To: design team
Subject: kick-off, six-legged walking robot

University labs and demonstrators keep asking us for a walking robot that they can program, load with a sensor and repair themselves. We will sell a six-legged walker that can raise a rear leg over its back like a scorpion's tail. We plan on 500 a year.

What it must do:
- Walk on level floors in dry rooms at 50 mm/s with a 0.5 kg payload, lifting its feet 15 mm clear in mid-step.
- Fit a test lane 600 mm wide while it walks.
- Stand on five feet and raise a rear foot 250 mm above the floor.
- Weigh no more than 2.2 kg without payload. One person lifts it on and off the bench.

What it must fit:
- Users' sensors are held by two M3 screws, 20 mm apart. Tell us how large their base may be.
- The labs have 12 V, 15 A supplies and want a 5 m lead. It must also walk for 15 minutes on its own battery. Nobody may be able to join the two sources by mistake.
- Commands come by radio.

Safety and care:
- One stop, reached from above, cuts every drive whichever source is in use.
- When the power goes, the robot may sink, but it must not come down on its cables.
- The battery comes out for charging without taking the body apart. Users change any leg piece with hand tools.

Cost: 1,200 euros at most for parts and assembly.

We are a small maker of robot kits. Pieces are bought in and put together by hand. There is no soldering on our bench, and any tool we pay for must earn its cost back within two years.

## Design

**What the feet have to carry**

At the mass limit, robot and payload weigh 2.7 kg, or 26.5 N. The fastest gait that never needs balancing is the tripod: three feet down, three in the air. Two of the three stand on one side, so the lone middle foot carries about 0.42 of the weight, or 11 N. I size the foot for 12 N. Torque at the hips, held for as long as the robot walks, decides most of the rest.

**Six legs, three joints each**

A leg with two joints would be cheaper, but its foot moves on an arc and scrubs the floor as the body passes. Three joints let each foot run straight: hip swing, hip lift and knee. That makes eighteen drives, which settle both mass and cost.

The corner hips stand 120 mm apart across the body and 240 mm along it, and point out at 45°. The middle hips are 200 mm apart and point straight sideways. Hip swing to hip lift is 52 mm, hip lift to knee 66 mm, and knee to floor contact about 131 mm.

**One servo for every joint**

I choose a bought serial bus servo of the AX-12A pattern: 54 g, 1.5 N·m at stall, 354°/s, with gears, driver and position sensor inside. I allow a third of stall, 0.5 N·m, as lasting torque. A stronger servo would ease the gait, but each extra 10 g comes eighteen times. The estimated 1.95 kg leaves only 250 g to the limit, or about 14 g a servo, and the cost aim speaks against it too.

So the feet must stay close in. With the middle foot 130 mm from its hip, the lift servo would hold about 0.64 N·m (9.1 N × 0.080 m, less 0.09 for the leg's own weight), which is too much. At 100 mm, and 25 mm of stroke each way, the lever from the lift axis is at most 51 mm. With the estimated mass:

- Middle leg: 10 N × 0.051 m = 0.51 N·m, less 0.09 for the leg's own weight outside the axis, gives 0.42.
- Far leg at the tail end of its stroke, near the payload: 6.7 N × 0.075 m less 0.09 gives 0.41.
- Middle leg at the full 2.2 kg: 0.47.

All are under 0.5 N·m. The knee sees less, because the foot stands almost below it.

**Holding each joint on both sides**

A foot load of 12 N, 103 mm from the hip axis, tilts the swing joint with 1.24 N·m. On the servo's plain output bearing alone, that would soon become play. At every joint a bracket therefore spans the case, with four screws in the horn and an idle pivot on the back. Over the 45 mm between the middles of its arms, each side takes 27 N. The idle pivot is an acetal bush under one M3 screw, with an acetal washer against the case.

**Brackets: moulded, because they come by the thousand**

A robot holds 24 brackets, or 12,000 a year. Folded aluminium needs no mould, but it leaves loose nuts behind every base. I mould the brackets in PA6-GF30, with slides at the sides. Hexagonal pockets in the hinge and knee brackets stop the nuts turning. Two hinge brackets bolted base to base, one turned a quarter, make the hip. A pocket takes a nut or a screw head, so one mould serves both.

The knee bracket is bolted to a small end bracket on the lift servo's tail, and is cranked by 14.5 mm. With a centred base, the shin would strike it at about 102° down. The crank lets it fold to about 130°, which the robot needs when it parks.

**A body of two flat plates**

A moulded shell would need a tool for a piece some 225 mm long, at 500 a year. Two 3 mm acrylic plates need only laser cutting. The six hip servos hold them 32 mm apart, and two end plates stand in slots between them. The tilt at a hip's screws, 12 N × 136 mm = 1.6 N·m, becomes about 47 N in the plane of each plate, where the sheet is stiff.

Acrylic cracks under liquid thread locker and hard tightening. The screws have a dry nylon patch and are drawn only snug.

The servos have no brakes. Without power, and with the feet beyond about 125 mm from the hips, a bare bottom plate can come down on the leads, and in walking the front feet reach √(87² + 112²) = 142 mm. So four nylon posts, 40 mm long, stand under the plate's long edges as skids. The far pair is 74 mm from the middle, behind the battery. The near pair is only 50 mm from it, because at 74 mm the near shins would strike it as they fold under the body. A far leg turned 26° toward the tail still meets its skid when it is let down to 79°, so the controller must stop it short of that. The near skids lie in line with a near leg turned about 28° away from the tail, so that leg needs a like stop when it folds under the body. They end 19 + 40 = 59 mm below the body's middle. The lowest lead hangs 52 mm below it, which leaves 7 mm.

**Shins and feet**

Each shin is two laser-cut acrylic frames on the knee servo, tied by an aluminium spacer and the foot plate. They are 2.5 mm thick. The screw heads then end 20.5 mm from the middle plane, and the knee bracket's arms pass at 21. With 3 mm sheet they would rub. A natural rubber pad with a ball end is glued over the toe, so it grips at any lean.

**Power, stop and leads**

Eighteen servos at 0.3 A and the boards take 5.6 A when walking. A fast gait is put at 9.2 A, or 110 W. Through 5 m of 2 × 1.5 mm² the lead loses about 1.2 V, which the servos can spare: 10.8 V is left, and they run from 9 V.

A hub board on the deck carries two keyed supply sockets, a changeover switch, a 15 A fuse, a red on-off rocker and a socket for each leg. The changeover takes one source only. Everything is soldered by the board maker, so our bench only plugs in leads. Each leg's resettable fuse holds 2 A and trips at 3.5 A, because three stalled servos draw 4.5 A through plugs rated at 3 A. The controller, with its radio, hangs under the deck.

The battery, three cells and 2.2 Ah, lies on the bottom plate between nylon posts. With two straps open it slides out sideways. A 2 mm polycarbonate guard under the deck keeps stray screws off it.

The payload's screws pass through deck and guard into blind posts. Its base may be 32 × 24 mm, with a relief over one small screw head, and its screws must reach 10 to 12 mm below it.

**Assembly and repair**

Hip servos go onto the bottom plate, then the posts, skids and end plates, then the finished deck. Each leg is built apart, slides over its hip servo and is closed with a bush and five screws. The legs' leads run outside, so a servo or shin can be changed without opening the body.

**Check against the brief**

- Mass 2.2 kg: 1.95 kg by estimate; to be tested on the scales. One person can lift that.
- Payload 0.5 kg on two M3 screws: the mount is met, with the base limits above. In walking the lift servos hold up to 0.42 N·m of the 0.5 that I allow; whether they stay cool at that is to be tested. If not, the feet must stand closer in. That is over a quarter of stall, so motion will be less smooth than under a light load.
- Speed 50 mm/s: met. A 50 mm stroke in 0.8 s gives 62 mm/s.
- Foot clearance 15 mm: 18 mm in mid-step by geometry. The loaded servos' sag takes some of that; to be tested. Beyond 3 mm of sag, the controller must lift the feet higher.
- Lane 600 mm: met, about 520 mm over the shins.
- Rear foot at 250 mm: met, about 280 mm under the ball of the foot with the body level at 111 mm, the lift joint at 80° and the knee at 30° up. The other five feet keep it stable: with these set as at mid-stroke in walking, their edge crosses the body's centre line 117 mm behind the middle, and the payload shifts the centre of mass only about 0.5 × 72 / 2.45 = 15 mm that way. The model still stands on four, with a middle foot up too, which must come down.
- 12 V, 15 A supply and 5 m lead: met by estimate, at 9.2 A. All eighteen servos stalled would want 27 A, and the supply gives out first.
- Battery for 15 minutes: 80% of 2.2 Ah at 5.6 A gives 19 minutes; to be tested.
- Sources kept apart, one stop from above, radio: met. Both sources pass the changeover, then the red rocker on the deck, which feeds every servo.
- Not coming down on the cables: missed in part. With the body level it is met by geometry, as the skids reach 7 mm lower than any lead. But the robot is drawn with a rear leg up and its tail end 10.5° high, and its modelled walk keeps that tilt. There the near right leg's lead, 115 mm beyond the near skids and 10 mm less deep, hangs 115 × sin 10.5° − 10 × cos 10.5° = 11 mm lower than they do, and a power cut can bring the robot down on it. The controller must hold the body level in walking and when it raises a leg, which still brings the foot to 280 mm; the drawn pose and walk don't do so yet. Parked, with the feet 70 mm from the hips, the folded knees should hold the body's middle 67 mm up and the skids 8 mm clear; to be tested. If friction in the gears holds up one side after a power cut, the body leans, and about 4° could bring a lead to the floor. So the legs' leads need clips that hold their slack higher; these aren't drawn yet. I hold back release until the robot has passed power cuts in mid-stride and with a rear leg raised. The tether trails behind the tail, and the robot must not be backed over it.
- Dry rooms: met; nothing is sealed.
- Battery removal, no soldering on the bench: met, provided that battery and tether are bought with their plugs soldered on.
- Leg pieces changed with hand tools: met, but the rubber pad is glued and is changed together with its foot plate.
- 500 a year and tool payback: the large flat pieces need no tools, and moulds go only to pieces used by the thousand. The payback is not costed; mould quotes must settle it before any tool is ordered.
- 1,200 euros: not costed. Parts and assembly must be priced before release, servos first. One servo type, one hinge bracket used twice in each leg, and laser-cut sheet serve it.

design.py (build123d, millimetres) builds the pieces and their assembly, and ends with product, the parts list, where each made piece names the folder of its shop programs. Part 1 of 2:

FILE: design.py
"""Six-legged walker: eighteen bus servos, moulded brackets, laser-cut plates and a tether."""

import math
from collections import defaultdict

from build123d import *


# ---- Legs: hip x, y and neutral heading. +y is the tail end, where the tether leaves.
CORNER_HIP = (60, 120)
MIDDLE_HIP = 100
HIPS = {
    "near left": (-CORNER_HIP[0], -CORNER_HIP[1], 225),
    "near right": (CORNER_HIP[0], -CORNER_HIP[1], 315),
    "middle right": (MIDDLE_HIP, 0, 0),
    "far right": (CORNER_HIP[0], CORNER_HIP[1], 45),
    "far left": (-CORNER_HIP[0], CORNER_HIP[1], 135),
    "middle left": (-MIDDLE_HIP, 0, 180),
}
RANGES = {"swing": (-75, 75), "lift": (-95, 95), "knee": (-100, 65)}  # the controller's limits; within them it must keep legs and body apart

# Swing, lift and knee; a standing leg (lift None) is let down until its foot meets the floor.
BODY_HEIGHT, BODY_PITCH, BODY_ROLL = 111.5, 10.5, -0.8
POSE = {
    "near left": (1, None, -78),
    "near right": (4, None, -79),
    "middle right": (-18, None, -73),
    "far right": (26, 70, -64),
    "far left": (33, None, -61),
    "middle left": (13, 70, -79),
}
FOOT_RADIUS = {"near": 123, "middle": 100, "far": 108}  # from the hip, in the tripod gait: close in, to spare the lift servos
STRIDE, STEP_HIGH = 25, 18  # a foot's stroke each way, and its lift
TAIL_STRETCHED = (-20, 80, 30)
TRIPODS = (("near left", "middle right", "far left"), ("near right", "middle left", "far right"))

# ---- Fasteners
M2_CLEAR, M3_CLEAR = 2.2, 3.2
CAP_SCREWS = {2: (3.8, 2, 1.5), 3: (5.5, 3, 2.5)}  # ISO 4762: head across, head high, key
NUTS = {2: (4, 1.6), 3: (5.5, 2.4)}  # ISO 4032: across flats, high
NUT_POCKET = 4  # across flats: an M2 nut, 3.82 to 4, is pushed in and can't turn
GRIP = 0.02  # by which a plug, pin or nut is larger than its socket

# ---- Servo, AX-12A pattern: the shaft along z, the horn on top, the case along +x
CASE_NOSE, CASE_TAIL, CASE_WIDE = 11.5, 33.5, 24.6
FLANGE_Z, FLANGE_SKIN, FLANGE_DEEP = 16, 1.5, 3.8
FLANGE_POCKET, FLANGE_POCKET_HIGH = NUT_POCKET - GRIP, 1.7
FLANGE_START, FLANGE_END, FLANGE_WIDE = 2, 38.5, 32
ROW_Y, ROW_FIRST, HOLE_PITCH = 13.5, 6, 8
ROW_X = [ROW_FIRST + HOLE_PITCH * k for k in range(4)]
NOTCH_X = [x + HOLE_PITCH / 2 for x in ROW_X[:-1]]
END_X = 36
END_HOLES = [(END_X, -HOLE_PITCH), (END_X, HOLE_PITCH)]
FLANGE_HOLES = [(x, y) for x in ROW_X for y in (-ROW_Y, ROW_Y)] + END_HOLES
HIP_HOLES = [(ROW_X[-1], -ROW_Y), (ROW_X[-1], ROW_Y)] + END_HOLES
SHIN_HOLES = [(x, ROW_Y) for x in ROW_X] + [(ROW_X[-1], -ROW_Y)] + END_HOLES
PANEL_Z, PANEL_END, PANEL_WIDE, PANEL_PLAY = 19, 32, 21, 0.25
HORN_D, HORN_Z, HORN_THICK, HORN_CIRCLE = 22, 21, 4, 16
HORN_HOLES = [(HORN_CIRCLE / 2, 0), (0, HORN_CIRCLE / 2), (-HORN_CIRCLE / 2, 0), (0, -HORN_CIRCLE / 2)]
HORN_WELL, SHAFT_D, SHAFT_END = 2.5, 8, 10
HORN_MARK = 0.8  # at the servo's centre, which is 0 of RANGES, a notch in the horn's rim meets one in the case's nose; it senses 150 deg each way
CASE_RIB, PANEL_BEVEL = (0.8, 0.6, 4), 0.4  # the ribs under the flanges: wide, proud and long
CASE_SCREWS, CASE_SCREW_D, CASE_SCREW_HIGH = [(-8.5, -9.2), (-8.5, 9.2)], 3.4, 0.7
PAD_Z, PIVOT_THREAD = 18, 8  # the washer's seat on the back of the case
PLUG_SIZE = (8.9, 3.9, 7.5)  # Molex 5264, three pins at 2.5 mm
PLUG_X, PLUG_Y, PLUG_Z = 16.5, 5, 13  # the two sockets in the back

# ---- Brackets: the pivot along z, the base toward -x
BRACKET_WIDE, BRACKET_BASE, BRACKET_FLOOR = 25, 4, 2
ARM_THICK, ARM_END_R, ARM_BORE = 3, 11.5, 8
ARM_OUT = HORN_Z + ARM_THICK
HEAD_SINK, HEAD_ROOM = 1, 4.2
CORNER_CUT, CORNER_R = 5, 4
WINDOW_WIDE, WINDOW_Z, WINDOW_DEEP = 8, 14, 7
BASE_POCKETS = [(y, z) for y in (-HOLE_PITCH, HOLE_PITCH) for z in (-WINDOW_Z, -HOLE_PITCH, HOLE_PITCH, WINDOW_Z)] + HORN_HOLES
BASE_CORING = [((8, 4), (5.5, 1.6)), ((0, 12), (8, 1.6)), ((4, 8.5), (1.2, 4.5))]  # place and size of the hollows that leave ribs between the nut pockets
CORING_DEEP = 1.5
DRAFT = math.tan(math.radians(1))
ARM_DRAFT = math.tan(math.radians(0.55))  # the arms' inner faces open toward their tips
ARM_LEAD, ARM_LEAD_RISE = (10, 13), 1  # a ramp inside each arm's tip leads it onto horn and washer
HINGE_REACH, HINGE_TAPER, HINGE_SPARE = 26, -6, (-17, HOLE_PITCH)
CRANK_REACH, CRANK_DROP, CRANK_PEAK, CRANK_SPARE = 23, 14.5, -7.5, (-11.5, 16.5)
END_BASE, EAR_THICK, EAR_R, EAR_PLAY, EAR_LEAD, END_SINK = 3, 2.5, 3.5, 0.1, 0.5, 1
EAR_GAP = 3  # between the roots of two ears
END_REACH = FLANGE_END - END_X + END_BASE
COXA = 2 * HINGE_REACH
FEMUR = (END_X + END_REACH + CRANK_REACH, -CRANK_DROP)

# ---- Idle pivot
WASHER_D, WASHER_THICK, WASHER_BORE = 20, 2.7, 8.2
WASHER_SEAT, WASHER_LEAD = ARM_BORE - 0.2, 0.3  # crush ribs grip the servo's spigot, so that it stays on while the bracket slides over it
WASHER_RIBS, WASHER_RIB_WIDE = 6, 0.8
BUSH_D, BUSH_LONG, BUSH_FLANGE_D, BUSH_FLANGE, BUSH_FLOOR, BUSH_WELL = 7.75, 5.3, 11, 1.3, 3, 5.8

# ---- Shin: the knee at the origin, its servo along +x
FRAME_THICK, SHEET = 2.5, 3
SLOT_PLAY, SHEET_PLAY = 0.25, 0.35  # along a tab, and across it, where the sheet's own thickness strays
SHIN_TOP, SHIN_BEND, SHIN_PEAK, SHIN_THROAT, SHIN_HEEL = 17.5, 38, (68.5, -2), (40, -24), (26.5, -15.5)
SHIN_SPACER_AT = (64.5, -6.5)
SHIN_WINDOWS = [[(42.5, 7.5), (42.5, -15), (58, -3)], [(48.5, -23), (69.5, -55.5), (73.5, -54), (63, -11.5)]]
ANKLE_AT, ANKLE_TILT = (76, -70), 23  # the foot's screw line, and the lean of its plate
ANKLE = Pos(*ANKLE_AT) * Rot(0, 0, ANKLE_TILT)
FRAME_TIP, FRAME_TIP_WIDE = 14, 9
FOOT_TOP, FOOT_TAB, FOOT_TAB_AT = 11, 5, 7
FOOT_NUT_X, FOOT_SLOT_END = 10.5, 7.5
TOE_ROOT, TOE_END, TOE_WIDE, TOE_FILLET = 21, 26, (8, 4.5), 1.5  # inside the pad
PAD_TOP, PAD_WIDE, PAD_NOSE, PAD_THICK, PAD_BALL, PAD_BALL_R = 13, 16, 14, 9.2, 25.5, 4.5

# ---- Body plates: x across, y along
WAIST, PLATE_END, LOBE_WIDE, LOBE_STOP, LOBE_SHOULDER = 45, 100, 36, 26.5, 14
END_PLATE_Y, END_PLATE_WIDE, END_TAB, END_TAB_X, END_HOLE = 95.5, 44, 8, 13, 8
END_PLATE_HOLES = [(8.5, 0), (8.5, 8), (0, 7.5), (4, 12.5), (16, 10.5)]
SIDE_WINDOW = [(24, -11.5), (39, -11.5), (47.5, -3), (47.5, 3), (39, 11.5), (24, 11.5)]
FAR_WINDOW = [(14, 45), (19, 45), (31, 57), (31, 63), (19, 75), (14, 75)]
NEAR_WINDOW = [(9, -45), (9, -68), (14, -76), (22, -76), (22, -45)]
WINDOW_R = 2.5
ARROW = [(0, 84), (5, 90), (-5, 90)]
CENTRE_HOLE, SQUARE_AT, SQUARE = 10, (7, 29), (5, 6)
WIRE_SLOT, WIRE_SLOT_Y = (19, 7), 15
PAYLOAD_AT, CLIP_AT = (10, 72), (35, 79)
GUARD_EAR_AT, GUARD_END_AT = (13.5, 14), (5, 78)  # the guard's screws: one in each ear, and one at its far end
DECK_M3 = [PAYLOAD_AT, (10, 43), (10, -7), (10, -36), CLIP_AT, (CLIP_AT[0], -CLIP_AT[1])]
DECK_M2 = [GUARD_EAR_AT, GUARD_END_AT, (5, -8), (5, -40), (8, 6), (13.5, 6), (7, 23), (13.5, 23)]
DECK_Z = FLANGE_Z + SHEET
SKID_AT, SKID_LONG = [(38, 74), (38, -50)], 40  # posts under the bottom plate, which reach lower than any lead when the power goes

# ---- Payload mount: two M3 screws go through the deck into blind posts, behind the battery and the supply plugs
# The payload's foot is 32 x 24 at most, with a 5 mm relief over the guard's end screw; its screws reach 10 to 12 mm below it.
GUARD_THICK, GUARD_RIM = 2, 4  # a sheet under the deck shuts the spare holes that lie over the battery
PAYLOAD_POST, POST_THREAD = 2 * FLANGE_Z - GUARD_THICK, 8

# ---- Boards and supply
BOARD = 1.6
CONTROLLER, CONTROLLER_HOLES, CONTROLLER_Y = 61, 53, -51
CONTROLLER_DROP = 25  # under the top plate, room for a plug 14 long to pass over a header 8.5 high
CONTROLLER_SOCKET, RADIO_AT, RADIO_ROWS, RADIO_PINS, RADIO_PITCH = (15, -1), (-5, 14), 22, 10, 2  # XBee pattern
RADIO_SIZE, RADIO_SOCKET_HIGH, RADIO_PIN = (27.6, 24.4, 1), 4.3, 0.5
HUB, HUB_Y, HUB_RISE = (46, 68), -9, 10
HUB_HOLES = [(x, y) for x in (-18.5, 18.5) for y in (-29.5, 11)]
HUB_SOCKETS = [(x, y) for x in (-17.5, 17.5) for y in (-21, -14.5, -8)] + [(0, -30)]
HUB_LAMP = (15, 2)
BUS_PITCH, BUS_DRILL, SOCKET_SIZE, SOCKET_FLOOR, SOCKET_OFFSET = 2.5, 0.85, (9.9, 4.9, 6), 2, 0.65  # Molex 5267
SWITCH_RIM, SWITCH_BODY, SWITCH_TILT = (21, 15, 2), (18.9, 12.7, 12.5), 10  # rocker 21 x 15 with board pins
SWITCH_PITCH, SWITCH_PIN, SWITCH_DRILL = 7, (0.8, 1.4, 4), 1.8
STOP_AT, STOP_TURN, STOP_PINS = (0, -15.5), -90, (-1, 0)  # on the hub, where a hand comes down on it clear of the legs
SELECTOR_AT, SELECTOR_TURN, SELECTOR_PINS = (0, 10.5), 180, (-1, 0, 1)  # tether, common, battery
INLET_SIZE, INLET_MOUTH, INLET_WALL, INLET_WELL = (10.2, 9, 5.2), 13.1, 0.8, 6  # XT30PW-M; its mouth lies so far before its pins
INLET_POLES, INLET_DRILL, INLET_PEGS, INLET_PEG_DRILL, INLET_GRIP = 5, 1.9, [(-5.5, 10), (5.5, 10)], 1, 12
TETHER_INLET, BATTERY_INLET = [(x, HUB[1] / 2 - INLET_MOUTH) for x in (15, -15)]  # a finger fits between the two plugs
BATTERY, BATTERY_Y = (105, 34, 24), 38  # three cells, 2,200 mAh
BATTERY_STOP_AT, BAY_POST = (44.5, 26), 25  # the post against which the pack is pushed home, and the height of all three in its bay
BATTERY_X = BATTERY_STOP_AT[0] - (NUTS[3][0] + BATTERY[0]) / 2
BATTERY_END, BATTERY_LEAD_Z = BATTERY_X - BATTERY[0] / 2, 3  # the end at the bay's open side, and where the lead leaves it
STRAP_WIDE, STRAP_THICK = 20, 1.5
END_STRAP_WIDE, END_STRAP_RISE, STRAP_EYE = 10, 2, 3.2  # the strap that shuts the open side, and the radius at which it turns round its posts
STRAP_POST_X, STRAP_POST_Y = -38, BATTERY[1] / 2 + STRAP_THICK + STRAP_EYE  # a post on each side of the pack
STRAP_POSTS = [(STRAP_POST_X, BATTERY_Y + s * STRAP_POST_Y) for s in (-1, 1)]
TETHER_D = 4  # the twin silicone leads of tether and battery, 2 x 1.5 mm2, drawn as round cords
CLIP_WIDE, CLIP_THICK, CLIP_REACH = 8, 1.2, 9  # the P-clip that grips the tether, from its bore to its screw
LEAD_D = 2.5  # a servo lead's three cores, drawn as one round cord
LEAD_CURL = 8.5  # the radius at which a hip's lead turns under its servo
LOOP = ((30, 24, -31), (54, 36, -12))  # a coxa's slack hangs beside its lower arm: its lowest and its rising point, outward, sideways and up
LOOPS = {"near right": ((46, 20, -48), (90, 28, -22)), "middle right": ((42, 28, -51), (70, 34, -24)), "far right": ((42, 28, -37), (68, 38, -12))}
TIE_AT, TIE_WIDE, TIE_THICK = ((FAR_WINDOW[2][0] + WAIST) / 2, 60), 2.5, 1  # round the top plate's rail
TETHER_TRAIL = [(-60, 290, 110), (-200, 590, 110), (-240, 750, 90), (-225, 830, 100), (-295, 940, 170), (-320, 880, 280), (-280, 850, 40),
                (-262, 930, 90), (-240, 1015, 30), (-178, 1100, 75), (-153, 1250, 80)]  # x, y and heading on the floor

UP = (Align.CENTER, Align.CENTER, Align.MIN)
DOWN = (Align.CENTER, Align.CENTER, Align.MAX)


def both_sides(points):
    return sorted({(s * x, y) for x, y in points for s in (-1, 1)})


def four_ways(points):
    return both_sides([(x, s * y) for x, y in points for s in (-1, 1)])


def flipped(points):
    """An outline's mirror image across the y axis, in the same sense."""
    return [(-x, y) for x, y in reversed(points)]


def tangent(point, radius, side):
    """Where the line from a point touches a circle about the origin; side 1 is anticlockwise from the point."""
    angle = math.atan2(point[1], point[0]) + side * math.acos(radius / math.hypot(*point))
    return (radius * math.cos(angle), radius * math.sin(angle))


def nut_way(hole):
    """The heading in which a flange's nut pocket is open."""
    return 0 if hole in END_HOLES else math.copysign(90, hole[1])


# ================================================================ moulded pieces
def arm_outline(reach, drop, upper, lower):
    """A bracket's arm: from the base along its two edges to the round end about the pivot."""
    half, root = BRACKET_WIDE / 2, BRACKET_BASE - reach
    top = [(root, drop + half), (upper, drop + half - (upper - root) * DRAFT)]
    bottom = [(root, drop - half), (lower, drop - half + (lower - root) * DRAFT)]
    ends = tangent(bottom[1], ARM_END_R, 1), tangent(top[1], ARM_END_R, -1)
    with BuildSketch() as arm:
        with BuildLine():
            Polyline(ends[1], top[1], top[0], bottom[0], bottom[1], ends[0])
            ThreePointArc(ends[0], (ARM_END_R, 0), ends[1])
        make_face()
    return arm.sketch


def base_pockets(reach, drop):
    """The nut pockets, screw holes and hollows of a bracket's base, which the core forms."""
    floor = Plane.YZ.offset(BRACKET_FLOOR - reach)
    with BuildPart() as pockets:
        with BuildSketch(floor):
            with Locations([(drop + y, z) for y, z in BASE_POCKETS]):
                RegularPolygon(NUT_POCKET / 2, 6, major_radius=False)
        extrude(amount=BRACKET_BASE - BRACKET_FLOOR)
        with BuildSketch(floor):
            with Locations([(drop + y, z) for y, z in BASE_POCKETS]):
                Circle(M2_CLEAR / 2)
        extrude(amount=-BRACKET_FLOOR)
        with BuildSketch(Plane.YZ.offset(BRACKET_BASE - reach)):
            for place, size in BASE_CORING:
                with Locations([(drop + y, z) for y, z in four_ways([place])]):
                    SlotOverall(max(size), min(size), rotation=0 if size[0] > size[1] else 90)
        extrude(amount=-CORING_DEEP)
    return pockets.part


def arm_inside(x):
    """Half the span between a bracket's arms, which open with their draft and lead-in; the horn's screws draw them flat."""
    ramp = min(max((x - ARM_LEAD[0]) / (ARM_LEAD[1] - ARM_LEAD[0]), 0), 1)
    return HORN_Z + (x + HORN_CIRCLE / 2) * ARM_DRAFT + ramp * ARM_LEAD_RISE


def yoke(reach, drop, arm, spare):
    """A U-bracket that spans a servo's horn and idle pivot."""
    half, root = BRACKET_WIDE / 2, BRACKET_BASE - reach
    rim = [(-reach, half - BRACKET_BASE * DRAFT), (root, half), (root + CORNER_R, half - CORNER_R * DRAFT)]
    with BuildPart() as bracket:
        with BuildSketch():
            Polygon([(x, drop - y) for x, y in rim] + [(x, drop + y) for x, y in reversed(rim)], align=None)
        extrude(amount=ARM_OUT, both=True)
        with BuildSketch(Plane.XY.offset(arm_inside(root)), Plane.XY.offset(-ARM_OUT)):
            add(arm)
        extrude(amount=ARM_OUT - arm_inside(root))
        with BuildSketch(Plane.XZ) as room:  # the room between the arms, and the bevelled corners
            side = [(x, arm_inside(x)) for x in (root, *ARM_LEAD, reach)]
            Polygon([(x, -z) for x, z in side] + side[::-1], align=None)
            fillet(room.vertices().group_by(Axis.X)[0], CORNER_R)
            with Locations((-reach, ARM_OUT), (-reach, -ARM_OUT)):
                RegularPolygon(CORNER_CUT, 4)
        extrude(amount=2 * BRACKET_WIDE, both=True, mode=Mode.SUBTRACT)
        windows = [(drop, s * (WINDOW_Z + ARM_OUT)) for s in (-1, 1)]
        with BuildSketch(Plane.YZ.offset(root)):  # cable windows through the corners
            with Locations(windows):
                Rectangle(WINDOW_WIDE, 2 * ARM_OUT)
        extrude(amount=WINDOW_DEEP - BRACKET_BASE, mode=Mode.SUBTRACT)
        with BuildSketch(Plane.YZ.offset(-reach)):
            with Locations(windows):
                Rectangle(WINDOW_WIDE + 2 * BRACKET_BASE * DRAFT, 2 * (ARM_OUT + BRACKET_BASE * DRAFT))
        extrude(amount=BRACKET_BASE, taper=1, mode=Mode.SUBTRACT)
        with Locations(Plane.YZ.offset(-reach) * Pos(drop, 0)):
            Cone(ARM_BORE / 2 + BRACKET_BASE * DRAFT, ARM_BORE / 2, BRACKET_BASE, align=UP, mode=Mode.SUBTRACT)
        add(base_pockets(reach, drop), mode=Mode.SUBTRACT)
        with Locations(Pos(0, 0, ARM_OUT), Pos(0, 0, -ARM_OUT) * Rot(180, 0, 0)):
            CounterSinkHole(ARM_BORE / 2, ARM_BORE / 2 + 0.3, ARM_THICK + 1, 90)  # the bush runs here
            with Locations(HORN_HOLES):  # AX-12A horn: four M2 on a 16 mm circle
                CounterBoreHole(M2_CLEAR / 2, HEAD_ROOM / 2, HEAD_SINK, ARM_THICK + 1)
        with Locations(spare):
            Cylinder(M2_CLEAR / 2, 2 * ARM_OUT, mode=Mode.SUBTRACT)
    return bracket.part


def make_hinge_bracket():
    x, y = HINGE_SPARE
    return yoke(HINGE_REACH, 0, arm_outline(HINGE_REACH, 0, HINGE_TAPER, HINGE_TAPER), [(x, -y), (x, y)])


def make_cranked_bracket():
    arm = arm_outline(CRANK_REACH, CRANK_DROP, CRANK_PEAK, CORNER_CUT - CRANK_REACH)
    return yoke(CRANK_REACH, CRANK_DROP, arm, [CRANK_SPARE])


def end_pockets():
    """The sunk screw holes of the end bracket's base and the lead-in of its ears, which the core forms."""
    face, inner = Plane.YZ.offset(END_BASE - END_REACH), FLANGE_Z + EAR_PLAY
    with BuildPart() as pockets:
        with BuildSketch(Plane.XZ):
            side = [(EAR_R - 2 * EAR_LEAD, inner), (EAR_R + EAR_LEAD, inner + 1.5 * EAR_LEAD)]
            Polygon([(x, -z) for x, z in side] + side[::-1], align=None)
        extrude(amount=BRACKET_WIDE / 2, both=True)
        with Locations(face):
            with Locations(HORN_HOLES):
                Cylinder(HEAD_ROOM / 2, END_SINK, align=DOWN)
                Cylinder(M2_CLEAR / 2, END_BASE, align=DOWN)
    return pockets.part


def make_end_bracket():
    half, root, inner = BRACKET_WIDE / 2, END_BASE - END_REACH, FLANGE_Z + EAR_PLAY
    with BuildPart() as bracket:
        with BuildSketch():
            Polygon((-END_REACH, END_BASE * DRAFT - half), (root, -half), (root, half), (-END_REACH, half - END_BASE * DRAFT), align=None)
        extrude(amount=FLANGE_Z + EAR_THICK, both=True)
        with BuildSketch(Plane.XY.offset(inner), Plane.XY.offset(-FLANGE_Z - EAR_THICK)):  # ears on the servo's end flanges
            x, y = tangent((root, EAR_GAP / 2 - HOLE_PITCH), EAR_R, 1)
            Polygon((root, EAR_GAP / 2), (x, HOLE_PITCH + y), (0, HOLE_PITCH + EAR_R), (root, half), align=None)
            mirror(about=Plane.XZ)
            with Locations((0, -HOLE_PITCH), (0, HOLE_PITCH)):
                Circle(EAR_R)
                Circle(M2_CLEAR / 2, mode=Mode.SUBTRACT)
        extrude(amount=EAR_THICK - EAR_PLAY)
        chamfer(bracket.edges().filter_by(Axis.Y).group_by(Axis.X)[0], 1)
        with Locations(Plane.YZ.offset(-END_REACH)):
            Cone(ARM_BORE / 2 + END_BASE * DRAFT, ARM_BORE / 2, END_BASE, align=UP, mode=Mode.SUBTRACT)
        add(end_pockets(), mode=Mode.SUBTRACT)
    return bracket.part


def make_pivot_bush():
    top, stem, lead = BUSH_LONG + BUSH_FLANGE, BUSH_D / 2, 0.4
    with BuildPart() as bush:
        with BuildSketch(Plane.XZ):
            Polygon((M3_CLEAR / 2, 0), (stem - lead, 0), (stem, lead), (stem, BUSH_LONG), (BUSH_FLANGE_D / 2, BUSH_LONG),
                    (BUSH_FLANGE_D / 2 - 2 * BUSH_FLANGE * DRAFT, top), (BUSH_WELL / 2 + (top - BUSH_FLOOR) * DRAFT, top),
                    (BUSH_WELL / 2, BUSH_FLOOR), (M3_CLEAR / 2, BUSH_FLOOR), align=None)
        revolve(axis=Axis.Z)
    return bush.part


def make_pivot_washer():
    outer, inner, lean, lead = WASHER_D / 2, WASHER_BORE / 2, WASHER_THICK * DRAFT, 0.5
    seat, spigot = WASHER_SEAT / 2, PANEL_Z - PAD_Z
    with BuildPart() as washer:
        with BuildSketch(Plane.XZ):
            Polygon((seat + WASHER_LEAD, 0), (outer, 0), (outer - lean, WASHER_THICK - lead), (outer - lean - lead, WASHER_THICK),
                    (inner + lead, WASHER_THICK), (inner, WASHER_THICK - lead), (seat, spigot), (seat, WASHER_LEAD), align=None)
        revolve(axis=Axis.Z)
        with BuildSketch():  # the bore between the ribs
            Circle(inner - lean)
            with PolarLocations(inner, WASHER_RIBS):
                Rectangle(2 * lead, WASHER_RIB_WIDE, mode=Mode.SUBTRACT)
        extrude(amount=WASHER_THICK, mode=Mode.SUBTRACT)
    return washer.part


def foot_outline():
    """The foot plate without its tabs and slots: y runs up from the ankle screws."""
    side = [(TOE_WIDE[1] / 2, -TOE_END), (TOE_WIDE[0] / 2, -TOE_ROOT), (PAD_WIDE / 2, -TOE_ROOT), (FLANGE_Z, -FRAME_TIP), (FLANGE_Z, FOOT_TOP)]
    with BuildSketch() as foot:
        Polygon(side + flipped(side), align=None)
        fillet(foot.vertices().group_by(Axis.Y)[1].sort_by(Axis.X)[1:3], TOE_FILLET)
    return foot.sketch


def pad_outside():
    """The foot pad before its slot is cut: z runs up the foot plate from the ankle screws."""
    with BuildPart() as pad:
        with BuildSketch(Plane.XY.offset(-PAD_BALL)):
            SlotOverall(PAD_THICK + 0.6, PAD_THICK)
        with BuildSketch(Plane.XY.offset(-TOE_ROOT)):
            SlotOverall(PAD_NOSE, PAD_THICK)
        loft()
        with BuildSketch(Plane.XY.offset(-TOE_ROOT)):
            RectangleRounded(PAD_WIDE, PAD_THICK + 0.4, 2)
        extrude(amount=TOE_ROOT - PAD_TOP)
        with Locations((0, 0, -PAD_BALL)):
            Sphere(PAD_BALL_R)
    return pad.part


def make_foot_pad():
    toe = foot_outline()
    with BuildPart() as pad:
        add(pad_outside())
        with BuildSketch(Plane.XZ):
            add(toe)
        extrude(amount=SHEET / 2, both=True, mode=Mode.SUBTRACT)
    return pad.part


# ================================================================ laser-cut pieces
def make_shin_frame():
    notch = (PANEL_END + PANEL_PLAY, PANEL_WIDE / 2 + PANEL_PLAY)
    tip = [tuple((ANKLE * Pos(s * FRAME_TIP_WIDE / 2, -FRAME_TIP)).position)[:2] for s in (-1, 1)]
    start = ROW_FIRST - 3
    with BuildPart() as frame:
        with BuildSketch() as outline:
            Polygon((start, SHIN_TOP), (start, notch[1] + 1.5), (start + 1.5, notch[1]), notch, (notch[0], -notch[1]),
                    (SHIN_HEEL[0], -notch[1]), SHIN_HEEL, SHIN_THROAT, *tip, SHIN_PEAK, (SHIN_BEND, SHIN_TOP), align=None)
            for window in SHIN_WINDOWS:
                Polygon(window, align=None, mode=Mode.SUBTRACT)
            fillet(outline.vertices(), 0.5)
            with Locations(SHIN_HOLES):  # AX-12A flange: M2 at 8 mm pitch
                Circle(M2_CLEAR / 2, mode=Mode.SUBTRACT)
            with Locations(SHIN_SPACER_AT, ANKLE_AT):
                Circle(M3_CLEAR / 2, mode=Mode.SUBTRACT)
            with Locations(ANKLE * Pos(0, FOOT_TAB_AT), ANKLE * Pos(0, -FOOT_TAB_AT)):
                Rectangle(SHEET + SHEET_PLAY, FOOT_TAB + SLOT_PLAY, mode=Mode.SUBTRACT)
        extrude(amount=FRAME_THICK)
    return frame.part


def make_foot_plate():
    outline, (flats, high) = foot_outline(), NUTS[3]
    with BuildPart() as plate:
        with BuildSketch():
            add(outline)
            with Locations((0, FOOT_TAB_AT), (0, -FOOT_TAB_AT)):
                Rectangle(2 * (FLANGE_Z + FRAME_THICK), FOOT_TAB)
            with Locations(Rot(0, 0, 0), Rot(0, 0, 180)):  # T-slots for M3 nuts
                with Locations((FOOT_SLOT_END, 0)):
                    Rectangle(FLANGE_Z, M3_CLEAR, align=(Align.MIN, Align.CENTER), mode=Mode.SUBTRACT)
                with Locations((FOOT_NUT_X + high, 0)):
                    Rectangle(high + SLOT_PLAY, flats + SLOT_PLAY, align=(Align.MAX, Align.CENTER), mode=Mode.SUBTRACT)
        extrude(amount=SHEET)
    return plate.part


def hip_case(leg):
    """Where a hip servo lies in the body."""
    x, y, heading = HIPS[leg]
    return Pos(x, y) * Rot(0, 0, heading + 180)


def lobe(leg):
    """The tip of a plate's lobe, notched round the servo's raised panel, anticlockwise."""
    half, notch = LOBE_WIDE / 2, PANEL_WIDE / 2 + PANEL_PLAY
    side = [(LOBE_STOP + 2, half), (LOBE_STOP, half - 2), (LOBE_STOP, notch), (PANEL_END + PANEL_PLAY, notch)]
    return [tuple((hip_case(leg) * Pos(x, y)).position)[:2] for x, y in side + [(x, -y) for x, y in reversed(side)]]


def body_outline():
    """What the top and bottom plates share: six lobes, the windows and the slots for the end plates."""
    corner, half = lobe("far right"), LOBE_WIDE / 2
    (x0, y0), (x1, y1) = corner[0], corner[-1]
    quarter = lobe("middle right")[4:] + [(WAIST + LOBE_SHOULDER, half), (WAIST, half + LOBE_SHOULDER), (WAIST, y0 - x0 + WAIST)]
    quarter += corner + [(x1 - y1 + PLATE_END, PLATE_END)]
    far = quarter + flipped(quarter)
    with BuildSketch() as plate:
        Polygon(far + [(-x, -y) for x, y in far], align=None)
        for turn in (0, 180):
            Polygon(ARROW, align=None, rotation=turn, mode=Mode.SUBTRACT)
        fillet(plate.vertices(), 0.5)
        with BuildSketch(mode=Mode.SUBTRACT) as windows:
            for window in (SIDE_WINDOW, FAR_WINDOW, NEAR_WINDOW):
                Polygon(window, align=None)
                Polygon(flipped(window), align=None)
            fillet(windows.vertices(), WINDOW_R)
        with Locations([hip_case(leg) * Pos(*hole) for leg in HIPS for hole in HIP_HOLES]):  # AX-12A flange
            Circle(M2_CLEAR / 2, mode=Mode.SUBTRACT)
        with Locations(four_ways([(END_TAB_X, END_PLATE_Y)])):
            Rectangle(END_TAB + SLOT_PLAY, SHEET + SHEET_PLAY, mode=Mode.SUBTRACT)
        Circle(CENTRE_HOLE / 2, mode=Mode.SUBTRACT)
    return plate.sketch


def make_top_plate():
    outline = body_outline()
    with BuildPart() as plate:
        with BuildSketch():
            add(outline)
            with Locations((0, WIRE_SLOT_Y)):
                RectangleRounded(*WIRE_SLOT, 1, mode=Mode.SUBTRACT)
            with Locations(both_sides([SQUARE_AT])):
                Rectangle(*SQUARE, mode=Mode.SUBTRACT)
            with Locations((0, CONTROLLER_Y)):
                with GridLocations(CONTROLLER_HOLES, CONTROLLER_HOLES, 2, 2):
                    Circle(M3_CLEAR / 2, mode=Mode.SUBTRACT)
            with Locations((0, HUB_Y)):
                with Locations(HUB_HOLES):
                    Circle(M3_CLEAR / 2, mode=Mode.SUBTRACT)
            with Locations(both_sides(DECK_M3)):
                Circle(M3_CLEAR / 2, mode=Mode.SUBTRACT)
            with Locations(both_sides(DECK_M2)):
                Circle(M2_CLEAR / 2, mode=Mode.SUBTRACT)
        extrude(amount=SHEET)
    return plate.part


def make_bottom_plate():
    outline = body_outline()
    with BuildPart() as plate:
        with BuildSketch():
            add(outline)
            with Locations((0, BATTERY_Y)):  # slots for the battery strap
                with GridLocations(0, BATTERY[1] + SHEET, 1, 2):
                    RectangleRounded(STRAP_WIDE + 1, SHEET, 0.5, mode=Mode.SUBTRACT)
            with Locations(BATTERY_STOP_AT, *STRAP_POSTS, *both_sides([PAYLOAD_AT, *SKID_AT])):  # the screws of the posts and skids
                Circle(M3_CLEAR / 2, mode=Mode.SUBTRACT)
        extrude(amount=SHEET)
    return plate.part


def make_battery_guard():
    (x, y), (window_x, window_y), slot_end = GUARD_EAR_AT, FAR_WINDOW[0], WIRE_SLOT_Y + WIRE_SLOT[1] / 2
    side = [(x - GUARD_RIM, slot_end), (x - GUARD_RIM, y - GUARD_RIM), (x + GUARD_RIM, y - GUARD_RIM), (x + GUARD_RIM, window_y - GUARD_RIM),
            (window_x, window_y), (window_x, GUARD_END_AT[1] + GUARD_RIM)]
    with BuildPart() as guard:  # it lies between the deck's far windows, with an ear on each side of the wire slot
        with BuildSketch() as outline:
            Polygon(side + flipped(side), align=None)
            fillet(outline.vertices(), 2)
            with Locations(both_sides([PAYLOAD_AT])):
                Circle(M3_CLEAR / 2, mode=Mode.SUBTRACT)
            with Locations(GUARD_END_AT, *both_sides([GUARD_EAR_AT])):
                Circle(M2_CLEAR / 2, mode=Mode.SUBTRACT)
        extrude(amount=GUARD_THICK)
    return guard.part


def make_end_plate():
    with BuildPart() as plate:  # it stands across the body, with its tabs in the top and bottom plates
        with BuildSketch():
            Rectangle(END_PLATE_WIDE, 2 * FLANGE_Z)
            with GridLocations(2 * END_TAB_X, 0, 2, 1):
                Rectangle(END_TAB, 2 * DECK_Z)
            Circle(END_HOLE / 2, mode=Mode.SUBTRACT)
            with Locations(four_ways(END_PLATE_HOLES)):
                Circle(M2_CLEAR / 2, mode=Mode.SUBTRACT)
        extrude(amount=SHEET)
    return plate.part


# ================================================================ boards
def bus_pins(x, y):
    return [(x + k * BUS_PITCH, y - SOCKET_OFFSET) for k in (-1, 0, 1)]


def switch_pins(at, turn, pins):
    return [tuple((Pos(*at) * Rot(0, 0, turn) * Pos(k * SWITCH_PITCH, 0)).position)[:2] for k in pins]


def radio_rows():
    return [(RADIO_AT[0], RADIO_AT[1] + s * RADIO_ROWS / 2) for s in (-1, 1)]


def make_controller():
    with BuildPart() as board:
        with BuildSketch():
            RectangleRounded(CONTROLLER, CONTROLLER, 3)
            with GridLocations(CONTROLLER_HOLES, CONTROLLER_HOLES, 2, 2):
                Circle(M3_CLEAR / 2, mode=Mode.SUBTRACT)
            with Locations(bus_pins(*CONTROLLER_SOCKET)):
                Circle(BUS_DRILL / 2, mode=Mode.SUBTRACT)
            with Locations(radio_rows()):
                with GridLocations(RADIO_PITCH, 0, RADIO_PINS, 1):
                    Circle(0.4, mode=Mode.SUBTRACT)
        extrude(amount=BOARD)
    return board.part


def make_hub():
    with BuildPart() as board:
        with BuildSketch():
            RectangleRounded(*HUB, 3)
            with Locations(HUB_HOLES):
                Circle(M3_CLEAR / 2, mode=Mode.SUBTRACT)
            with Locations([pin for socket in HUB_SOCKETS for pin in bus_pins(*socket)]):
                Circle(BUS_DRILL / 2, mode=Mode.SUBTRACT)
            with Locations(switch_pins(STOP_AT, STOP_TURN, STOP_PINS) + switch_pins(SELECTOR_AT, SELECTOR_TURN, SELECTOR_PINS)):
                Circle(SWITCH_DRILL / 2, mode=Mode.SUBTRACT)
            with Locations(TETHER_INLET, BATTERY_INLET):
                with GridLocations(INLET_POLES, 0, 2, 1):
                    Circle(INLET_DRILL / 2, mode=Mode.SUBTRACT)
                with Locations(INLET_PEGS):
                    Circle(INLET_PEG_DRILL / 2, mode=Mode.SUBTRACT)
        extrude(amount=BOARD)
    return board.part


# ================================================================ bought pieces
def plug_outline(less=0):
    """A bus plug from above; the cut corner is its key."""
    x, y = (PLUG_SIZE[0] - less) / 2, (PLUG_SIZE[1] - less) / 2
    return [(-x, -y), (x - 1, -y), (x, 1 - y), (x, y), (-x, y)]


def back_socket(side):
    """The floor of a socket in a servo's back, z pointing out of it."""
    return Pos(PLUG_X, side * PLUG_Y, -PLUG_Z) * Rot(180, 0, 0) * Rot(0, 0, 90)


def make_servo_case():
    middle, corner = (CASE_TAIL - CASE_NOSE) / 2, 4.5
    faces = (Plane.XY, Plane.XY.rotated((180, 0, 0)))
    with BuildPart() as case:
        with BuildSketch():
            with Locations((middle, 0)):
                RectangleRounded(CASE_TAIL + CASE_NOSE, CASE_WIDE, 2.5)
        extrude(amount=FLANGE_Z, both=True)
        chamfer(case.edges().filter_by(Plane.XY), 0.6)
        with BuildSketch(*[face.offset(FLANGE_Z - FLANGE_DEEP - 1.5) for face in faces]):  # seams of the two covers
            with Locations((middle, 0)):
                Rectangle(2 * CASE_TAIL, 2 * CASE_WIDE)
                RectangleRounded(CASE_TAIL + CASE_NOSE - 0.6, CASE_WIDE - 0.6, 2.2, mode=Mode.SUBTRACT)
        extrude(amount=0.4, mode=Mode.SUBTRACT)
        with BuildSketch(*[face.offset(FLANGE_Z) for face in faces]):  # mounting flanges
            half = FLANGE_WIDE / 2
            side = [(FLANGE_START, half), (FLANGE_END - corner, half), (FLANGE_END, half - corner)]
            Polygon([(x, -y) for x, y in side] + side[::-1], align=None)
            with Locations([(x, y) for x in NOTCH_X for y in (-half, half)]):
                Rectangle(1.6, 3, mode=Mode.SUBTRACT)
        extrude(amount=-FLANGE_DEEP)
        with BuildSketch(*[face.offset(FLANGE_Z - FLANGE_DEEP) for face in faces]):  # ribs between the nuts
            with Locations([(x, s * CASE_WIDE / 2) for x in NOTCH_X for s in (-1, 1)]):
                Rectangle(CASE_RIB[0], 2 * CASE_RIB[1])
        extrude(amount=-CASE_RIB[2])
        with Locations((-CASE_NOSE, 0, FLANGE_Z)):  # centre mark
            Box(HORN_MARK, HORN_MARK, FLANGE_DEEP, align=DOWN, mode=Mode.SUBTRACT)
        with BuildSketch(*[face.offset(FLANGE_Z - FLANGE_SKIN) for face in faces]):  # nut pockets, open to the side
            with Locations([Pos(*hole) * Rot(0, 0, nut_way(hole)) for hole in FLANGE_HOLES]):
                RegularPolygon(FLANGE_POCKET / 2, 6, major_radius=False)
                Rectangle(FLANGE_POCKET, FLANGE_POCKET, align=(Align.MIN, Align.CENTER))
        extrude(amount=-FLANGE_POCKET_HIGH, mode=Mode.SUBTRACT)
        with Locations(FLANGE_HOLES):
            Cylinder(M2_CLEAR / 2, 2 * FLANGE_Z, mode=Mode.SUBTRACT)
        with BuildSketch(*[face.offset(FLANGE_Z) for face in faces]):  # raised panels
            with Locations((ROW_FIRST, 0)):
                RectangleRounded(PANEL_END - ROW_FIRST, PANEL_WIDE, 0.6, align=(Align.MIN, Align.CENTER))
        extrude(amount=PANEL_Z - FLANGE_Z)
        levels = case.edges().filter_by(Plane.XY).group_by(Axis.Z)
        chamfer(levels[0] + levels[-1], PANEL_BEVEL)
        with Locations(*[face.offset(FLANGE_Z) for face in faces]):  # room for horn and washer
            Cylinder(HORN_D / 2 + 0.5, PANEL_Z - FLANGE_Z, align=UP, mode=Mode.SUBTRACT)
        with BuildSketch(*[face.offset(PANEL_Z) for face in faces]):  # label beds
            with Locations((ROW_X[2] + 2, 0)):
                Rectangle(8, 17)
        extrude(amount=-0.3, mode=Mode.SUBTRACT)
        with Locations((0, 0, -FLANGE_Z)):  # seat and spigot for the pivot washer
            Cylinder(WASHER_D / 2, PAD_Z - FLANGE_Z, align=DOWN)
            Cylinder(ARM_BORE / 2, PANEL_Z - FLANGE_Z, align=DOWN)
        with Locations((0, 0, -PANEL_Z)):
            Cylinder(1.5, PIVOT_THREAD, align=UP, mode=Mode.SUBTRACT)
        with Locations((0, 0, SHAFT_END - 0.1)):
            Cylinder(SHAFT_D / 2 + 0.03, FLANGE_Z, align=UP, mode=Mode.SUBTRACT)
        with Locations([(x, y, FLANGE_Z + CASE_SCREW_HIGH) for x, y in CASE_SCREWS]):  # cross-recessed heads of the case screws
            Cylinder(CASE_SCREW_D / 2, CASE_SCREW_HIGH, align=DOWN)
            for turn in (45, -45):
                Box(2.2, 0.5, 0.6, rotation=(0, 0, turn), align=DOWN, mode=Mode.SUBTRACT)
        with BuildSketch(*[Plane(back_socket(side)) for side in (-1, 1)]):
            Polygon(plug_outline(GRIP), align=None)
        extrude(amount=PLUG_SIZE[2], mode=Mode.SUBTRACT)
    return case.part


def make_servo_horn():
    with BuildPart() as horn:
        with Locations((0, 0, HORN_Z)):
            Cylinder(HORN_D / 2, HORN_THICK, align=DOWN)
            chamfer(horn.edges().sort_by(Axis.Z)[-1], 0.5)
            Cylinder(SHAFT_D / 2, HORN_Z - SHAFT_END, align=DOWN)
            CounterBoreHole(1.5, 3.2, HORN_WELL, HORN_Z - SHAFT_END - 1)
            with Locations(HORN_HOLES):
                Cylinder(1, HORN_THICK, align=DOWN, mode=Mode.SUBTRACT)
            with Locations((-HORN_D / 2, 0)):
                Box(HORN_MARK, HORN_MARK, HORN_THICK, align=DOWN, mode=Mode.SUBTRACT)
    return horn.part


def make_bus_plug():
    with BuildPart() as plug:
        with BuildSketch():
            Polygon(plug_outline(), align=None)
        extrude(amount=PLUG_SIZE[2])
        with Locations((0, 0, PLUG_SIZE[2])):
            with GridLocations(BUS_PITCH, 0, 3, 1):
                Box(1.8, 2.2, 1.5, align=DOWN, mode=Mode.SUBTRACT)
    return plug.part


def make_bus_socket():
    with BuildPart() as socket:
        Box(*SOCKET_SIZE, align=UP)
        with BuildSketch(Plane.XY.offset(SOCKET_FLOOR)):
            Polygon(plug_outline(GRIP), align=None)
        extrude(amount=SOCKET_SIZE[2], mode=Mode.SUBTRACT)
        with Locations(bus_pins(0, 0)):
            Cylinder(0.35, 3.3, align=DOWN)
    return socket.part


def make_radio_socket():
    with BuildPart() as socket:
        Box(RADIO_PINS * RADIO_PITCH + 0.4, 2.4, RADIO_SOCKET_HIGH, align=UP)
        with GridLocations(RADIO_PITCH, 0, RADIO_PINS, 1):
            Box(0.5, 0.4, 2.8, align=DOWN)
            with Locations((0, 0, RADIO_SOCKET_HIGH)):
                Box(RADIO_PIN - GRIP, RADIO_PIN - GRIP, 3.5, align=DOWN, mode=Mode.SUBTRACT)
    return socket.part


def make_radio():
    long, wide, thick = RADIO_SIZE
    nose = [(long / 2 - 7, wide / 2), (long / 2, wide / 2 - 7)]
    with BuildPart() as radio:
        with BuildSketch(Plane.XY.offset(1.5)):
            with Locations((3, 0)):
                Polygon([(-long / 2, -wide / 2)] + [(x, -y) for x, y in nose] + nose[::-1] + [(-long / 2, wide / 2)], align=None)
        extrude(amount=thick)
        with Locations((0, 0, 1.5 + thick)):
            Box(18, 17, 2, align=UP)
        with GridLocations(0, RADIO_ROWS, 1, 2):
            Box(RADIO_PINS * RADIO_PITCH, 2, 1.5, align=UP)
            with GridLocations(RADIO_PITCH, 0, RADIO_PINS, 1):
                Box(RADIO_PIN, RADIO_PIN, 3, align=DOWN)
    return radio.part


def make_switch_housing(pins):
    long, wide, deep = SWITCH_BODY
    with BuildPart() as housing:  # the underside of the rim at z = 0
        Box(*SWITCH_RIM, align=UP)
        chamfer(housing.faces().sort_by(Axis.Z)[-1].edges(), 0.5)
        Box(*SWITCH_BODY, align=DOWN)
        with Locations((0, 0, -4)):
            Box(long - 2, wide - 1.6, deep, align=UP, mode=Mode.SUBTRACT)
        with Locations(Pos(0, 0, 1) * Rot(90, 0, 0)):
            Cylinder(0.65, wide - 0.6, mode=Mode.SUBTRACT)
        with Locations([(k * SWITCH_PITCH, 0, -deep) for k in pins]):
            Box(*SWITCH_PIN, align=DOWN)
    return housing.part


def make_switch_rocker():
    radius, wide = SWITCH_BODY[0] / 2 - 1.25, SWITCH_BODY[1] - 2
    with BuildPart() as rocker:  # the pivot at the origin
        with BuildSketch(Plane.XZ):
            Circle(radius)
            Polygon((0, 1.4), (-radius, 2.9), (-radius, -2), (radius, -2), (radius, 2.9), align=None, mode=Mode.INTERSECT)
        extrude(amount=wide / 2, both=True)
        Cylinder(0.6, wide + 1.3, rotation=(90, 0, 0))
    return rocker.part


def supply_nose(less=0):
    """The nose of an XT30 plug, end on; its two cut corners are the key."""
    x, y = ((size - less) / 2 - INLET_WALL for size in INLET_SIZE[::2])
    return [(-x, -y), (x - 1, -y), (x, 1 - y), (x, y - 1), (x - 1, y), (-x, y)]


def make_supply_socket():
    wide, long, high = INLET_SIZE
    pin, peg = INLET_DRILL / 2 - 0.1, INLET_PEG_DRILL / 2 - 0.1
    with BuildPart() as socket:  # the origin on the board between its two bent pins, the mouth toward +y
        with Locations((0, INLET_MOUTH - long / 2)):
            Box(wide, long, high, align=UP)
        with BuildSketch(Plane.XZ.offset(-INLET_MOUTH)):
            with Locations((0, high / 2)):
                Polygon(supply_nose(GRIP), align=None)
        extrude(amount=INLET_WELL, mode=Mode.SUBTRACT)
        with Locations([(s * INLET_POLES / 2, 0, high / 2) for s in (-1, 1)]):
            Box(2.2, INLET_MOUTH - long + 1.1, 2.2, align=(Align.CENTER, Align.MIN, Align.CENTER))
            Box(2.2, 2.2, 2.2)
            Cylinder(pin, high / 2 + 3, align=DOWN)
        with Locations(INLET_PEGS):
            Box(1.2, 2, 3, align=UP)
            Cylinder(peg, 2.5, align=DOWN)
    return socket.part


def make_supply_plug():
    wide, _, high = INLET_SIZE
    with BuildPart() as plug:  # its shoulder at z = 0, the lead leaving the ribbed grip along +z
        with BuildSketch():
            Polygon(supply_nose(), align=None)
        extrude(amount=-INLET_WELL)
        with BuildSketch():
            RectangleRounded(wide, high, 0.8)
        extrude(amount=INLET_GRIP)
        with Locations([(s * wide / 2, 0, k * INLET_GRIP / 5) for s in (-1, 1) for k in range(1, 5)]):
            Box(0.8, high, 1, mode=Mode.SUBTRACT)
    return plug.part


def make_tether_clip():
    loop = TETHER_D / 2 + CLIP_THICK
    with BuildPart() as clip:  # drawn shut; the screw at the origin, the tether along y
        with BuildSketch(Plane.XZ):
            with Locations((-CLIP_REACH, 0)):
                Rectangle(CLIP_REACH, 2 * CLIP_THICK, align=Align.MIN)
            with Locations((-CLIP_REACH, loop)):
                Circle(loop)
                Circle(TETHER_D / 2, mode=Mode.SUBTRACT)
        extrude(amount=CLIP_WIDE / 2, both=True)
        Cylinder(CLIP_WIDE / 2, 2 * CLIP_THICK, align=UP)
        Cylinder(M3_CLEAR / 2, 2 * CLIP_THICK, align=UP, mode=Mode.SUBTRACT)
    return clip.part


def make_battery():
    with BuildPart() as battery:
        Box(*BATTERY, align=UP)
        fillet(battery.edges(), 2)
    return battery.part


def make_strap():
    _, wide, high = BATTERY
    with BuildPart() as strap:  # round the pack and under the bottom plate
        with BuildSketch(Plane.YZ):
            with Locations((0, (high - SHEET) / 2)):
                RectangleRounded(wide + 2 * STRAP_THICK, high + SHEET + 2 * STRAP_THICK, STRAP_THICK + 0.1)
                RectangleRounded(wide, high + SHEET, 0.1, mode=Mode.SUBTRACT)
        extrude(amount=STRAP_WIDE / 2, both=True)
    return strap.part


def make_end_strap():
    end, half, post = BATTERY_END - STRAP_POST_X, BATTERY[1] / 2, (0, STRAP_POST_Y)
    corner, crotch = (end - 2 * STRAP_THICK, half + STRAP_THICK), (end, half + STRAP_THICK)

    def touch(start, radius):
        x, y = tangent((start[0], start[1] - STRAP_POST_Y), radius, -1)
        return (x, y + STRAP_POST_Y)

    with BuildPart() as strap:  # drawn shut: round the pack's end, round each post, and back onto itself
        with BuildSketch() as outline:
            Polygon((corner[0], 0), (end, 0), (end, half), (0, half), post, touch(corner, STRAP_EYE + STRAP_THICK), corner, align=None)
            fillet(outline.vertices().group_by(Axis.X)[0].sort_by(Axis.Y)[-1], 2 * STRAP_THICK)
            with Locations(post):
                Circle(STRAP_EYE + STRAP_THICK)
                Circle(STRAP_EYE, mode=Mode.SUBTRACT)
            Polygon(crotch, (0, crotch[1]), post, touch(crotch, STRAP_EYE), align=None, mode=Mode.SUBTRACT)
            mirror(about=Plane.XZ)
        extrude(amount=END_STRAP_WIDE)
    return strap.part


def make_cable_tie():
    rail, lead_bottom = WAIST - FAR_WINDOW[2][0], -LEAD_D - 0.2
    inner = [(rail / 2, SHEET), (-rail / 2, SHEET), (-rail / 2, 0), (-LEAD_D / 2, lead_bottom), (LEAD_D / 2, lead_bottom), (rail / 2, 0)]
    with BuildPart() as tie:  # drawn shut round the plate's rail and a lead under it
        with BuildSketch(Plane.XZ):
            Polygon(inner, align=None)
            offset(amount=TIE_THICK)
            Polygon(inner, align=None, mode=Mode.SUBTRACT)
        extrude(amount=TIE_WIDE / 2, both=True)
        with Locations((0, 0, lead_bottom)):
            Box(5, 4.7, 3.6, align=DOWN)
    return tie.part


def make_standoff(long, tapped=None):
    """A hexagon standoff, tapped right through, or blind from each end."""
    flats = NUTS[3][0]
    with BuildPart() as standoff:
        Cylinder(0.59 * flats, long, align=UP)
        chamfer(standoff.edges().filter_by(GeomType.CIRCLE), 0.08 * flats)  # turned ends, which cut the hexagon's corners
        with BuildSketch():
            RegularPolygon(flats / 2, 6, major_radius=False, rotation=30)
        extrude(amount=long, mode=Mode.INTERSECT)
        with Locations(Pos(0, 0, long), Rot(180, 0, 0)):
            Hole(1.5, tapped or long)
    return standoff.part


def make_cap_screw(d, long):
    head, high, key = CAP_SCREWS[d]
    with BuildPart() as screw:
        Cylinder(head / 2, high, align=UP)
        chamfer(screw.edges().sort_by(Axis.Z)[-1], d / 12)
        Cylinder(d / 2, long, align=DOWN)
        with BuildSketch(Plane.XY.offset(high)):
            RegularPolygon(key / 2, 6, major_radius=False)
        extrude(amount=-0.55 * high, mode=Mode.SUBTRACT)
    return screw.part


def make_horn_screw():
    with BuildPart() as screw:  # ISO 7045 M3 x 6
        Cylinder(2.8, 2.4, align=UP)
        chamfer(screw.edges().sort_by(Axis.Z)[-1], 0.8)
        Cylinder(1.5, 6, align=DOWN)
        with Locations((0, 0, 2.4)):
            Box(3, 0.7, 1.4, align=DOWN, mode=Mode.SUBTRACT)
            Box(0.7, 3, 1.4, align=DOWN, mode=Mode.SUBTRACT)
    return screw.part


def make_nut(d, flats, high):
    with BuildPart() as nut:
        with BuildSketch():
            RegularPolygon(flats / 2, 6, major_radius=False)
            Circle(d / 2, mode=Mode.SUBTRACT)
        extrude(amount=high)
    return nut.part


BODY = Pos(0, 0, BODY_HEIGHT) * Rot(BODY_PITCH, BODY_ROLL, 0)
UPRIGHT = Rot(90, 0, 0)  # stands a flat piece in the leg's plane
OVER = Rot(180, 0, 0)
FOOT = UPRIGHT * ANKLE * Rot(0, 90, 0)  # the foot plate's middle plane, in the tibia


def point(frame, *at):
    return [round(v, 4) for v in (frame * Pos(*at)).position]


def way(frame, *along):
    return [round(v, 6) for v in ((frame * Pos(*along)).position - frame.position).normalized()]

def floor_lift(leg, swing, knee):
    """The lift at which a leg's foot meets the floor."""
    pivot = BODY * hip_case(leg) * Rot(0, 0, 180 + swing) * Pos(COXA, 0)
    x, _, z = point(Pos(FEMUR[0], 0, FEMUR[1]) * Rot(0, -knee, 0) * FOOT, 0, -PAD_BALL)
    out, up = way(pivot, 1, 0, 0)[2], way(pivot, 0, 0, 1)[2]
    drop = (PAD_BALL_R - pivot.position.Z) / math.hypot(x, z) / math.hypot(out, up)
    return math.degrees(math.asin(drop) - math.atan2(out, up) - math.atan2(z, x))


def reach(leg, foot):
    """Swing, lift and knee that bring the ball of a leg's foot to a place."""
    x, y, z = point((BODY * hip_case(leg) * Rot(0, 0, 180)).inverse(), *foot)
    toe = point(FOOT, 0, -PAD_BALL)[::2]
    out = math.hypot(x, y) - COXA
    femur, tibia, span = math.hypot(*FEMUR), math.hypot(*toe), math.hypot(out, z)
    crank = math.atan2(FEMUR[1], FEMUR[0])
    lift = math.atan2(z, out) + math.acos((femur ** 2 + span ** 2 - tibia ** 2) / (2 * femur * span)) - crank
    knee = crank - math.atan2(toe[1], toe[0]) - math.acos((span ** 2 - femur ** 2 - tibia ** 2) / (2 * femur * tibia))
    return [math.degrees(angle) for angle in (math.atan2(y, x), lift, knee)]


def angles(leg):
    """Swing, lift and knee of a leg as it stands."""
    swing, lift, knee = POSE[leg]
    return swing, floor_lift(leg, swing, knee) if lift is None else lift, knee


def links(leg):
    """The frames of a leg's coxa, femur and tibia: x outward, z up."""
    swing, lift, knee = angles(leg)
    coxa = BODY * hip_case(leg) * Rot(0, 0, 180 + swing)
    femur = coxa * Pos(COXA, 0) * Rot(0, -lift, 0)
    return coxa, femur, femur * Pos(FEMUR[0], 0, FEMUR[1]) * Rot(0, -knee, 0)


def horn_side(leg):
    """Turns a servo so that its horn faces the tail end."""
    return Rot(math.copysign(90, -HIPS[leg][0]), 0, 0)


# ================================================================ places, joints and order of assembly
places, bodies = defaultdict(list), defaultdict(list, body=[])
joints, drives, joins, tools, cables = [], [], [], [], []


def copy(piece, place, body):
    places[piece].append(place)
    bodies[body].append(f"{piece}-{len(places[piece])}")
    return bodies[body][-1]


def put(copies, frame=None, along=(0, 0, 1), travel=20):
    """A step of the order: the copies come from that way of the frame."""
    return {"put": copies, "from": way(frame, *along), "travel": travel} if frame else {"put": copies}


def fit(piece, frame, spots, body, travel=14):
    """Copies of a piece on spots of a face, and the step that brings them down onto it."""
    return put([copy(piece, frame * Pos(*spot), body) for spot in spots], frame, travel=travel)


def servo(leg, axis, case, horn, case_body, horn_body, parent, pivot):
    """A servo as a driven joint; gives the steps that make it ready, and the copy of its case."""
    unit = [copy("Servo case", case, case_body), copy("Servo horn", horn, horn_body)]
    now = angles(leg)[list(RANGES).index(axis)]
    joints.append({"name": f"{leg} {axis}", "type": "hinge", "on": parent, "moves": case_body if parent == horn_body else horn_body,
                   "at": point(case, 0, 0), "axis": pivot, "range": [round(end - now, 1) for end in RANGES[axis]]})
    drives.append({"joint": f"{leg} {axis}", "by": unit, "rated": 0.5, "peak": 1.5, "speed": 354, "brake": False})
    return [put(unit), fit("Horn screw", horn * Pos(0, 0, HORN_Z - HORN_WELL), [(0, 0)], horn_body)], unit[0]


def flange_nuts(case, holes, host, body):
    """Steps that press nuts sideways into a servo's flanges, behind the holes of the upper and the lower face."""
    steps, ways = [], defaultdict(list)
    for hole in holes:
        for z in (FLANGE_Z - FLANGE_SKIN - NUTS[2][1], FLANGE_SKIN - FLANGE_Z):
            ways[nut_way(hole)].append(copy("Nut M2", case * Pos(*hole, z) * Rot(0, 0, nut_way(hole)), body))
    for heading, nuts in ways.items():
        steps.append(put(nuts, case * Rot(0, 0, heading), (1, 0, 0), 8))
        joins.extend([nut, host, "press"] for nut in nuts)
    return steps


def washer(case, host, body):
    """The step that presses a pivot washer onto the spigot of a servo's back."""
    step = fit("Pivot washer", case * OVER * Pos(0, 0, PAD_Z), [(0, 0)], body, 6)
    joins.append([step["put"][0], host, "press"])
    return step


def pivot(case, horn, case_body, horn_body):
    """Steps that close a joint: the bush and its screw behind, four screws into the horn."""
    back = case * OVER * Pos(0, 0, PANEL_Z)
    return [fit("Pivot bush", back, [(0, 0)], case_body, 8), fit("Screw M3x10", back * Pos(0, 0, BUSH_FLOOR), [(0, 0)], case_body),
            fit("Screw M2x6", horn * Pos(0, 0, ARM_OUT - HEAD_SINK), HORN_HOLES, horn_body, 9)]


def base_bolts(seam, body):
    """Steps that bolt two brackets base to base; z of the seam points to the screws' heads."""
    return [fit("Nut M2", seam * OVER * Pos(0, 0, BRACKET_FLOOR), HORN_HOLES, body, 6),
            fit("Screw M2x6", seam * Pos(0, 0, BRACKET_FLOOR), HORN_HOLES, body, 9)]


def plug(floor, host, body):
    """A bus plug in a socket, and its step."""
    step = fit("Bus plug", floor, [(0, 0)], body, 9)
    joins.append([step["put"][0], host, "press"])
    return step


def lead(*through, d=LEAD_D, finish="black plastic"):
    """A cable through (body, frame, point, direction)."""
    cables.append({"d": d, "finish": finish, "through": [[body, point(frame, *at), way(frame, *along)] for body, frame, at, along in through]})


def leaves(body, floor):
    return (body, floor, (0, 0, PLUG_SIZE[2]), (0, 0, 1))


def enters(body, floor):
    return (body, floor, (0, 0, PLUG_SIZE[2]), (0, 0, -1))


def build_shin(leg):
    _, femur, tibia = links(leg)
    body, flat, foot = f"{leg} tibia", tibia * UPRIGHT, tibia * FOOT
    case, horn = tibia * horn_side(leg), femur * Pos(FEMUR[0], 0, FEMUR[1]) * horn_side(leg)
    steps, host = servo(leg, "knee", case, horn, body, f"{leg} femur", f"{leg} femur", way(femur, 0, -1, 0))
    steps += flange_nuts(flat, SHIN_HOLES, host, body)
    outer = FLANGE_Z + FRAME_THICK
    first, second = flat * Pos(0, 0, outer), flat * Pos(0, 0, -outer) * OVER
    mirrored = lambda spots: [(x, -y) for x, y in spots]
    steps += [put([copy("Shin frame", flat * Pos(0, 0, FLANGE_Z), body)], flat), fit("Screw M2x6", first, SHIN_HOLES, body, 9)]
    steps += [put([copy("Shin spacer", flat * Pos(*SHIN_SPACER_AT, -FLANGE_Z), body)], second), fit("Screw M3x10", first, [SHIN_SPACER_AT], body)]
    plate = copy("Foot plate", foot * Pos(0, 0, -SHEET / 2), body)
    nuts = [copy("Nut M3", foot * Rot(0, turn, 0) * Pos(0, 0, FOOT_NUT_X), body) for turn in (90, -90)]
    steps += [put([plate], second), put(nuts, foot, travel=8), fit("Screw M3x10", first, [ANKLE_AT], body)]
    steps += [put([copy("Shin frame", flat * Pos(0, 0, -outer), body)], second), fit("Screw M2x6", second, mirrored(SHIN_HOLES), body, 9)]
    steps += [fit("Screw M3x10", second, mirrored([SHIN_SPACER_AT]), body), fit("Screw M3x10", second, mirrored([ANKLE_AT]), body)]
    pad = copy("Foot pad", foot * Rot(-90, 0, 0), body)
    joins.append([pad, plate, "glue"])  # contact cement; in use the floor presses the pad on
    steps += [put([pad], foot, (0, -1, 0)), washer(case, host, body)]
    return {"group": f"{leg} shin", "steps": steps}, case, horn, host
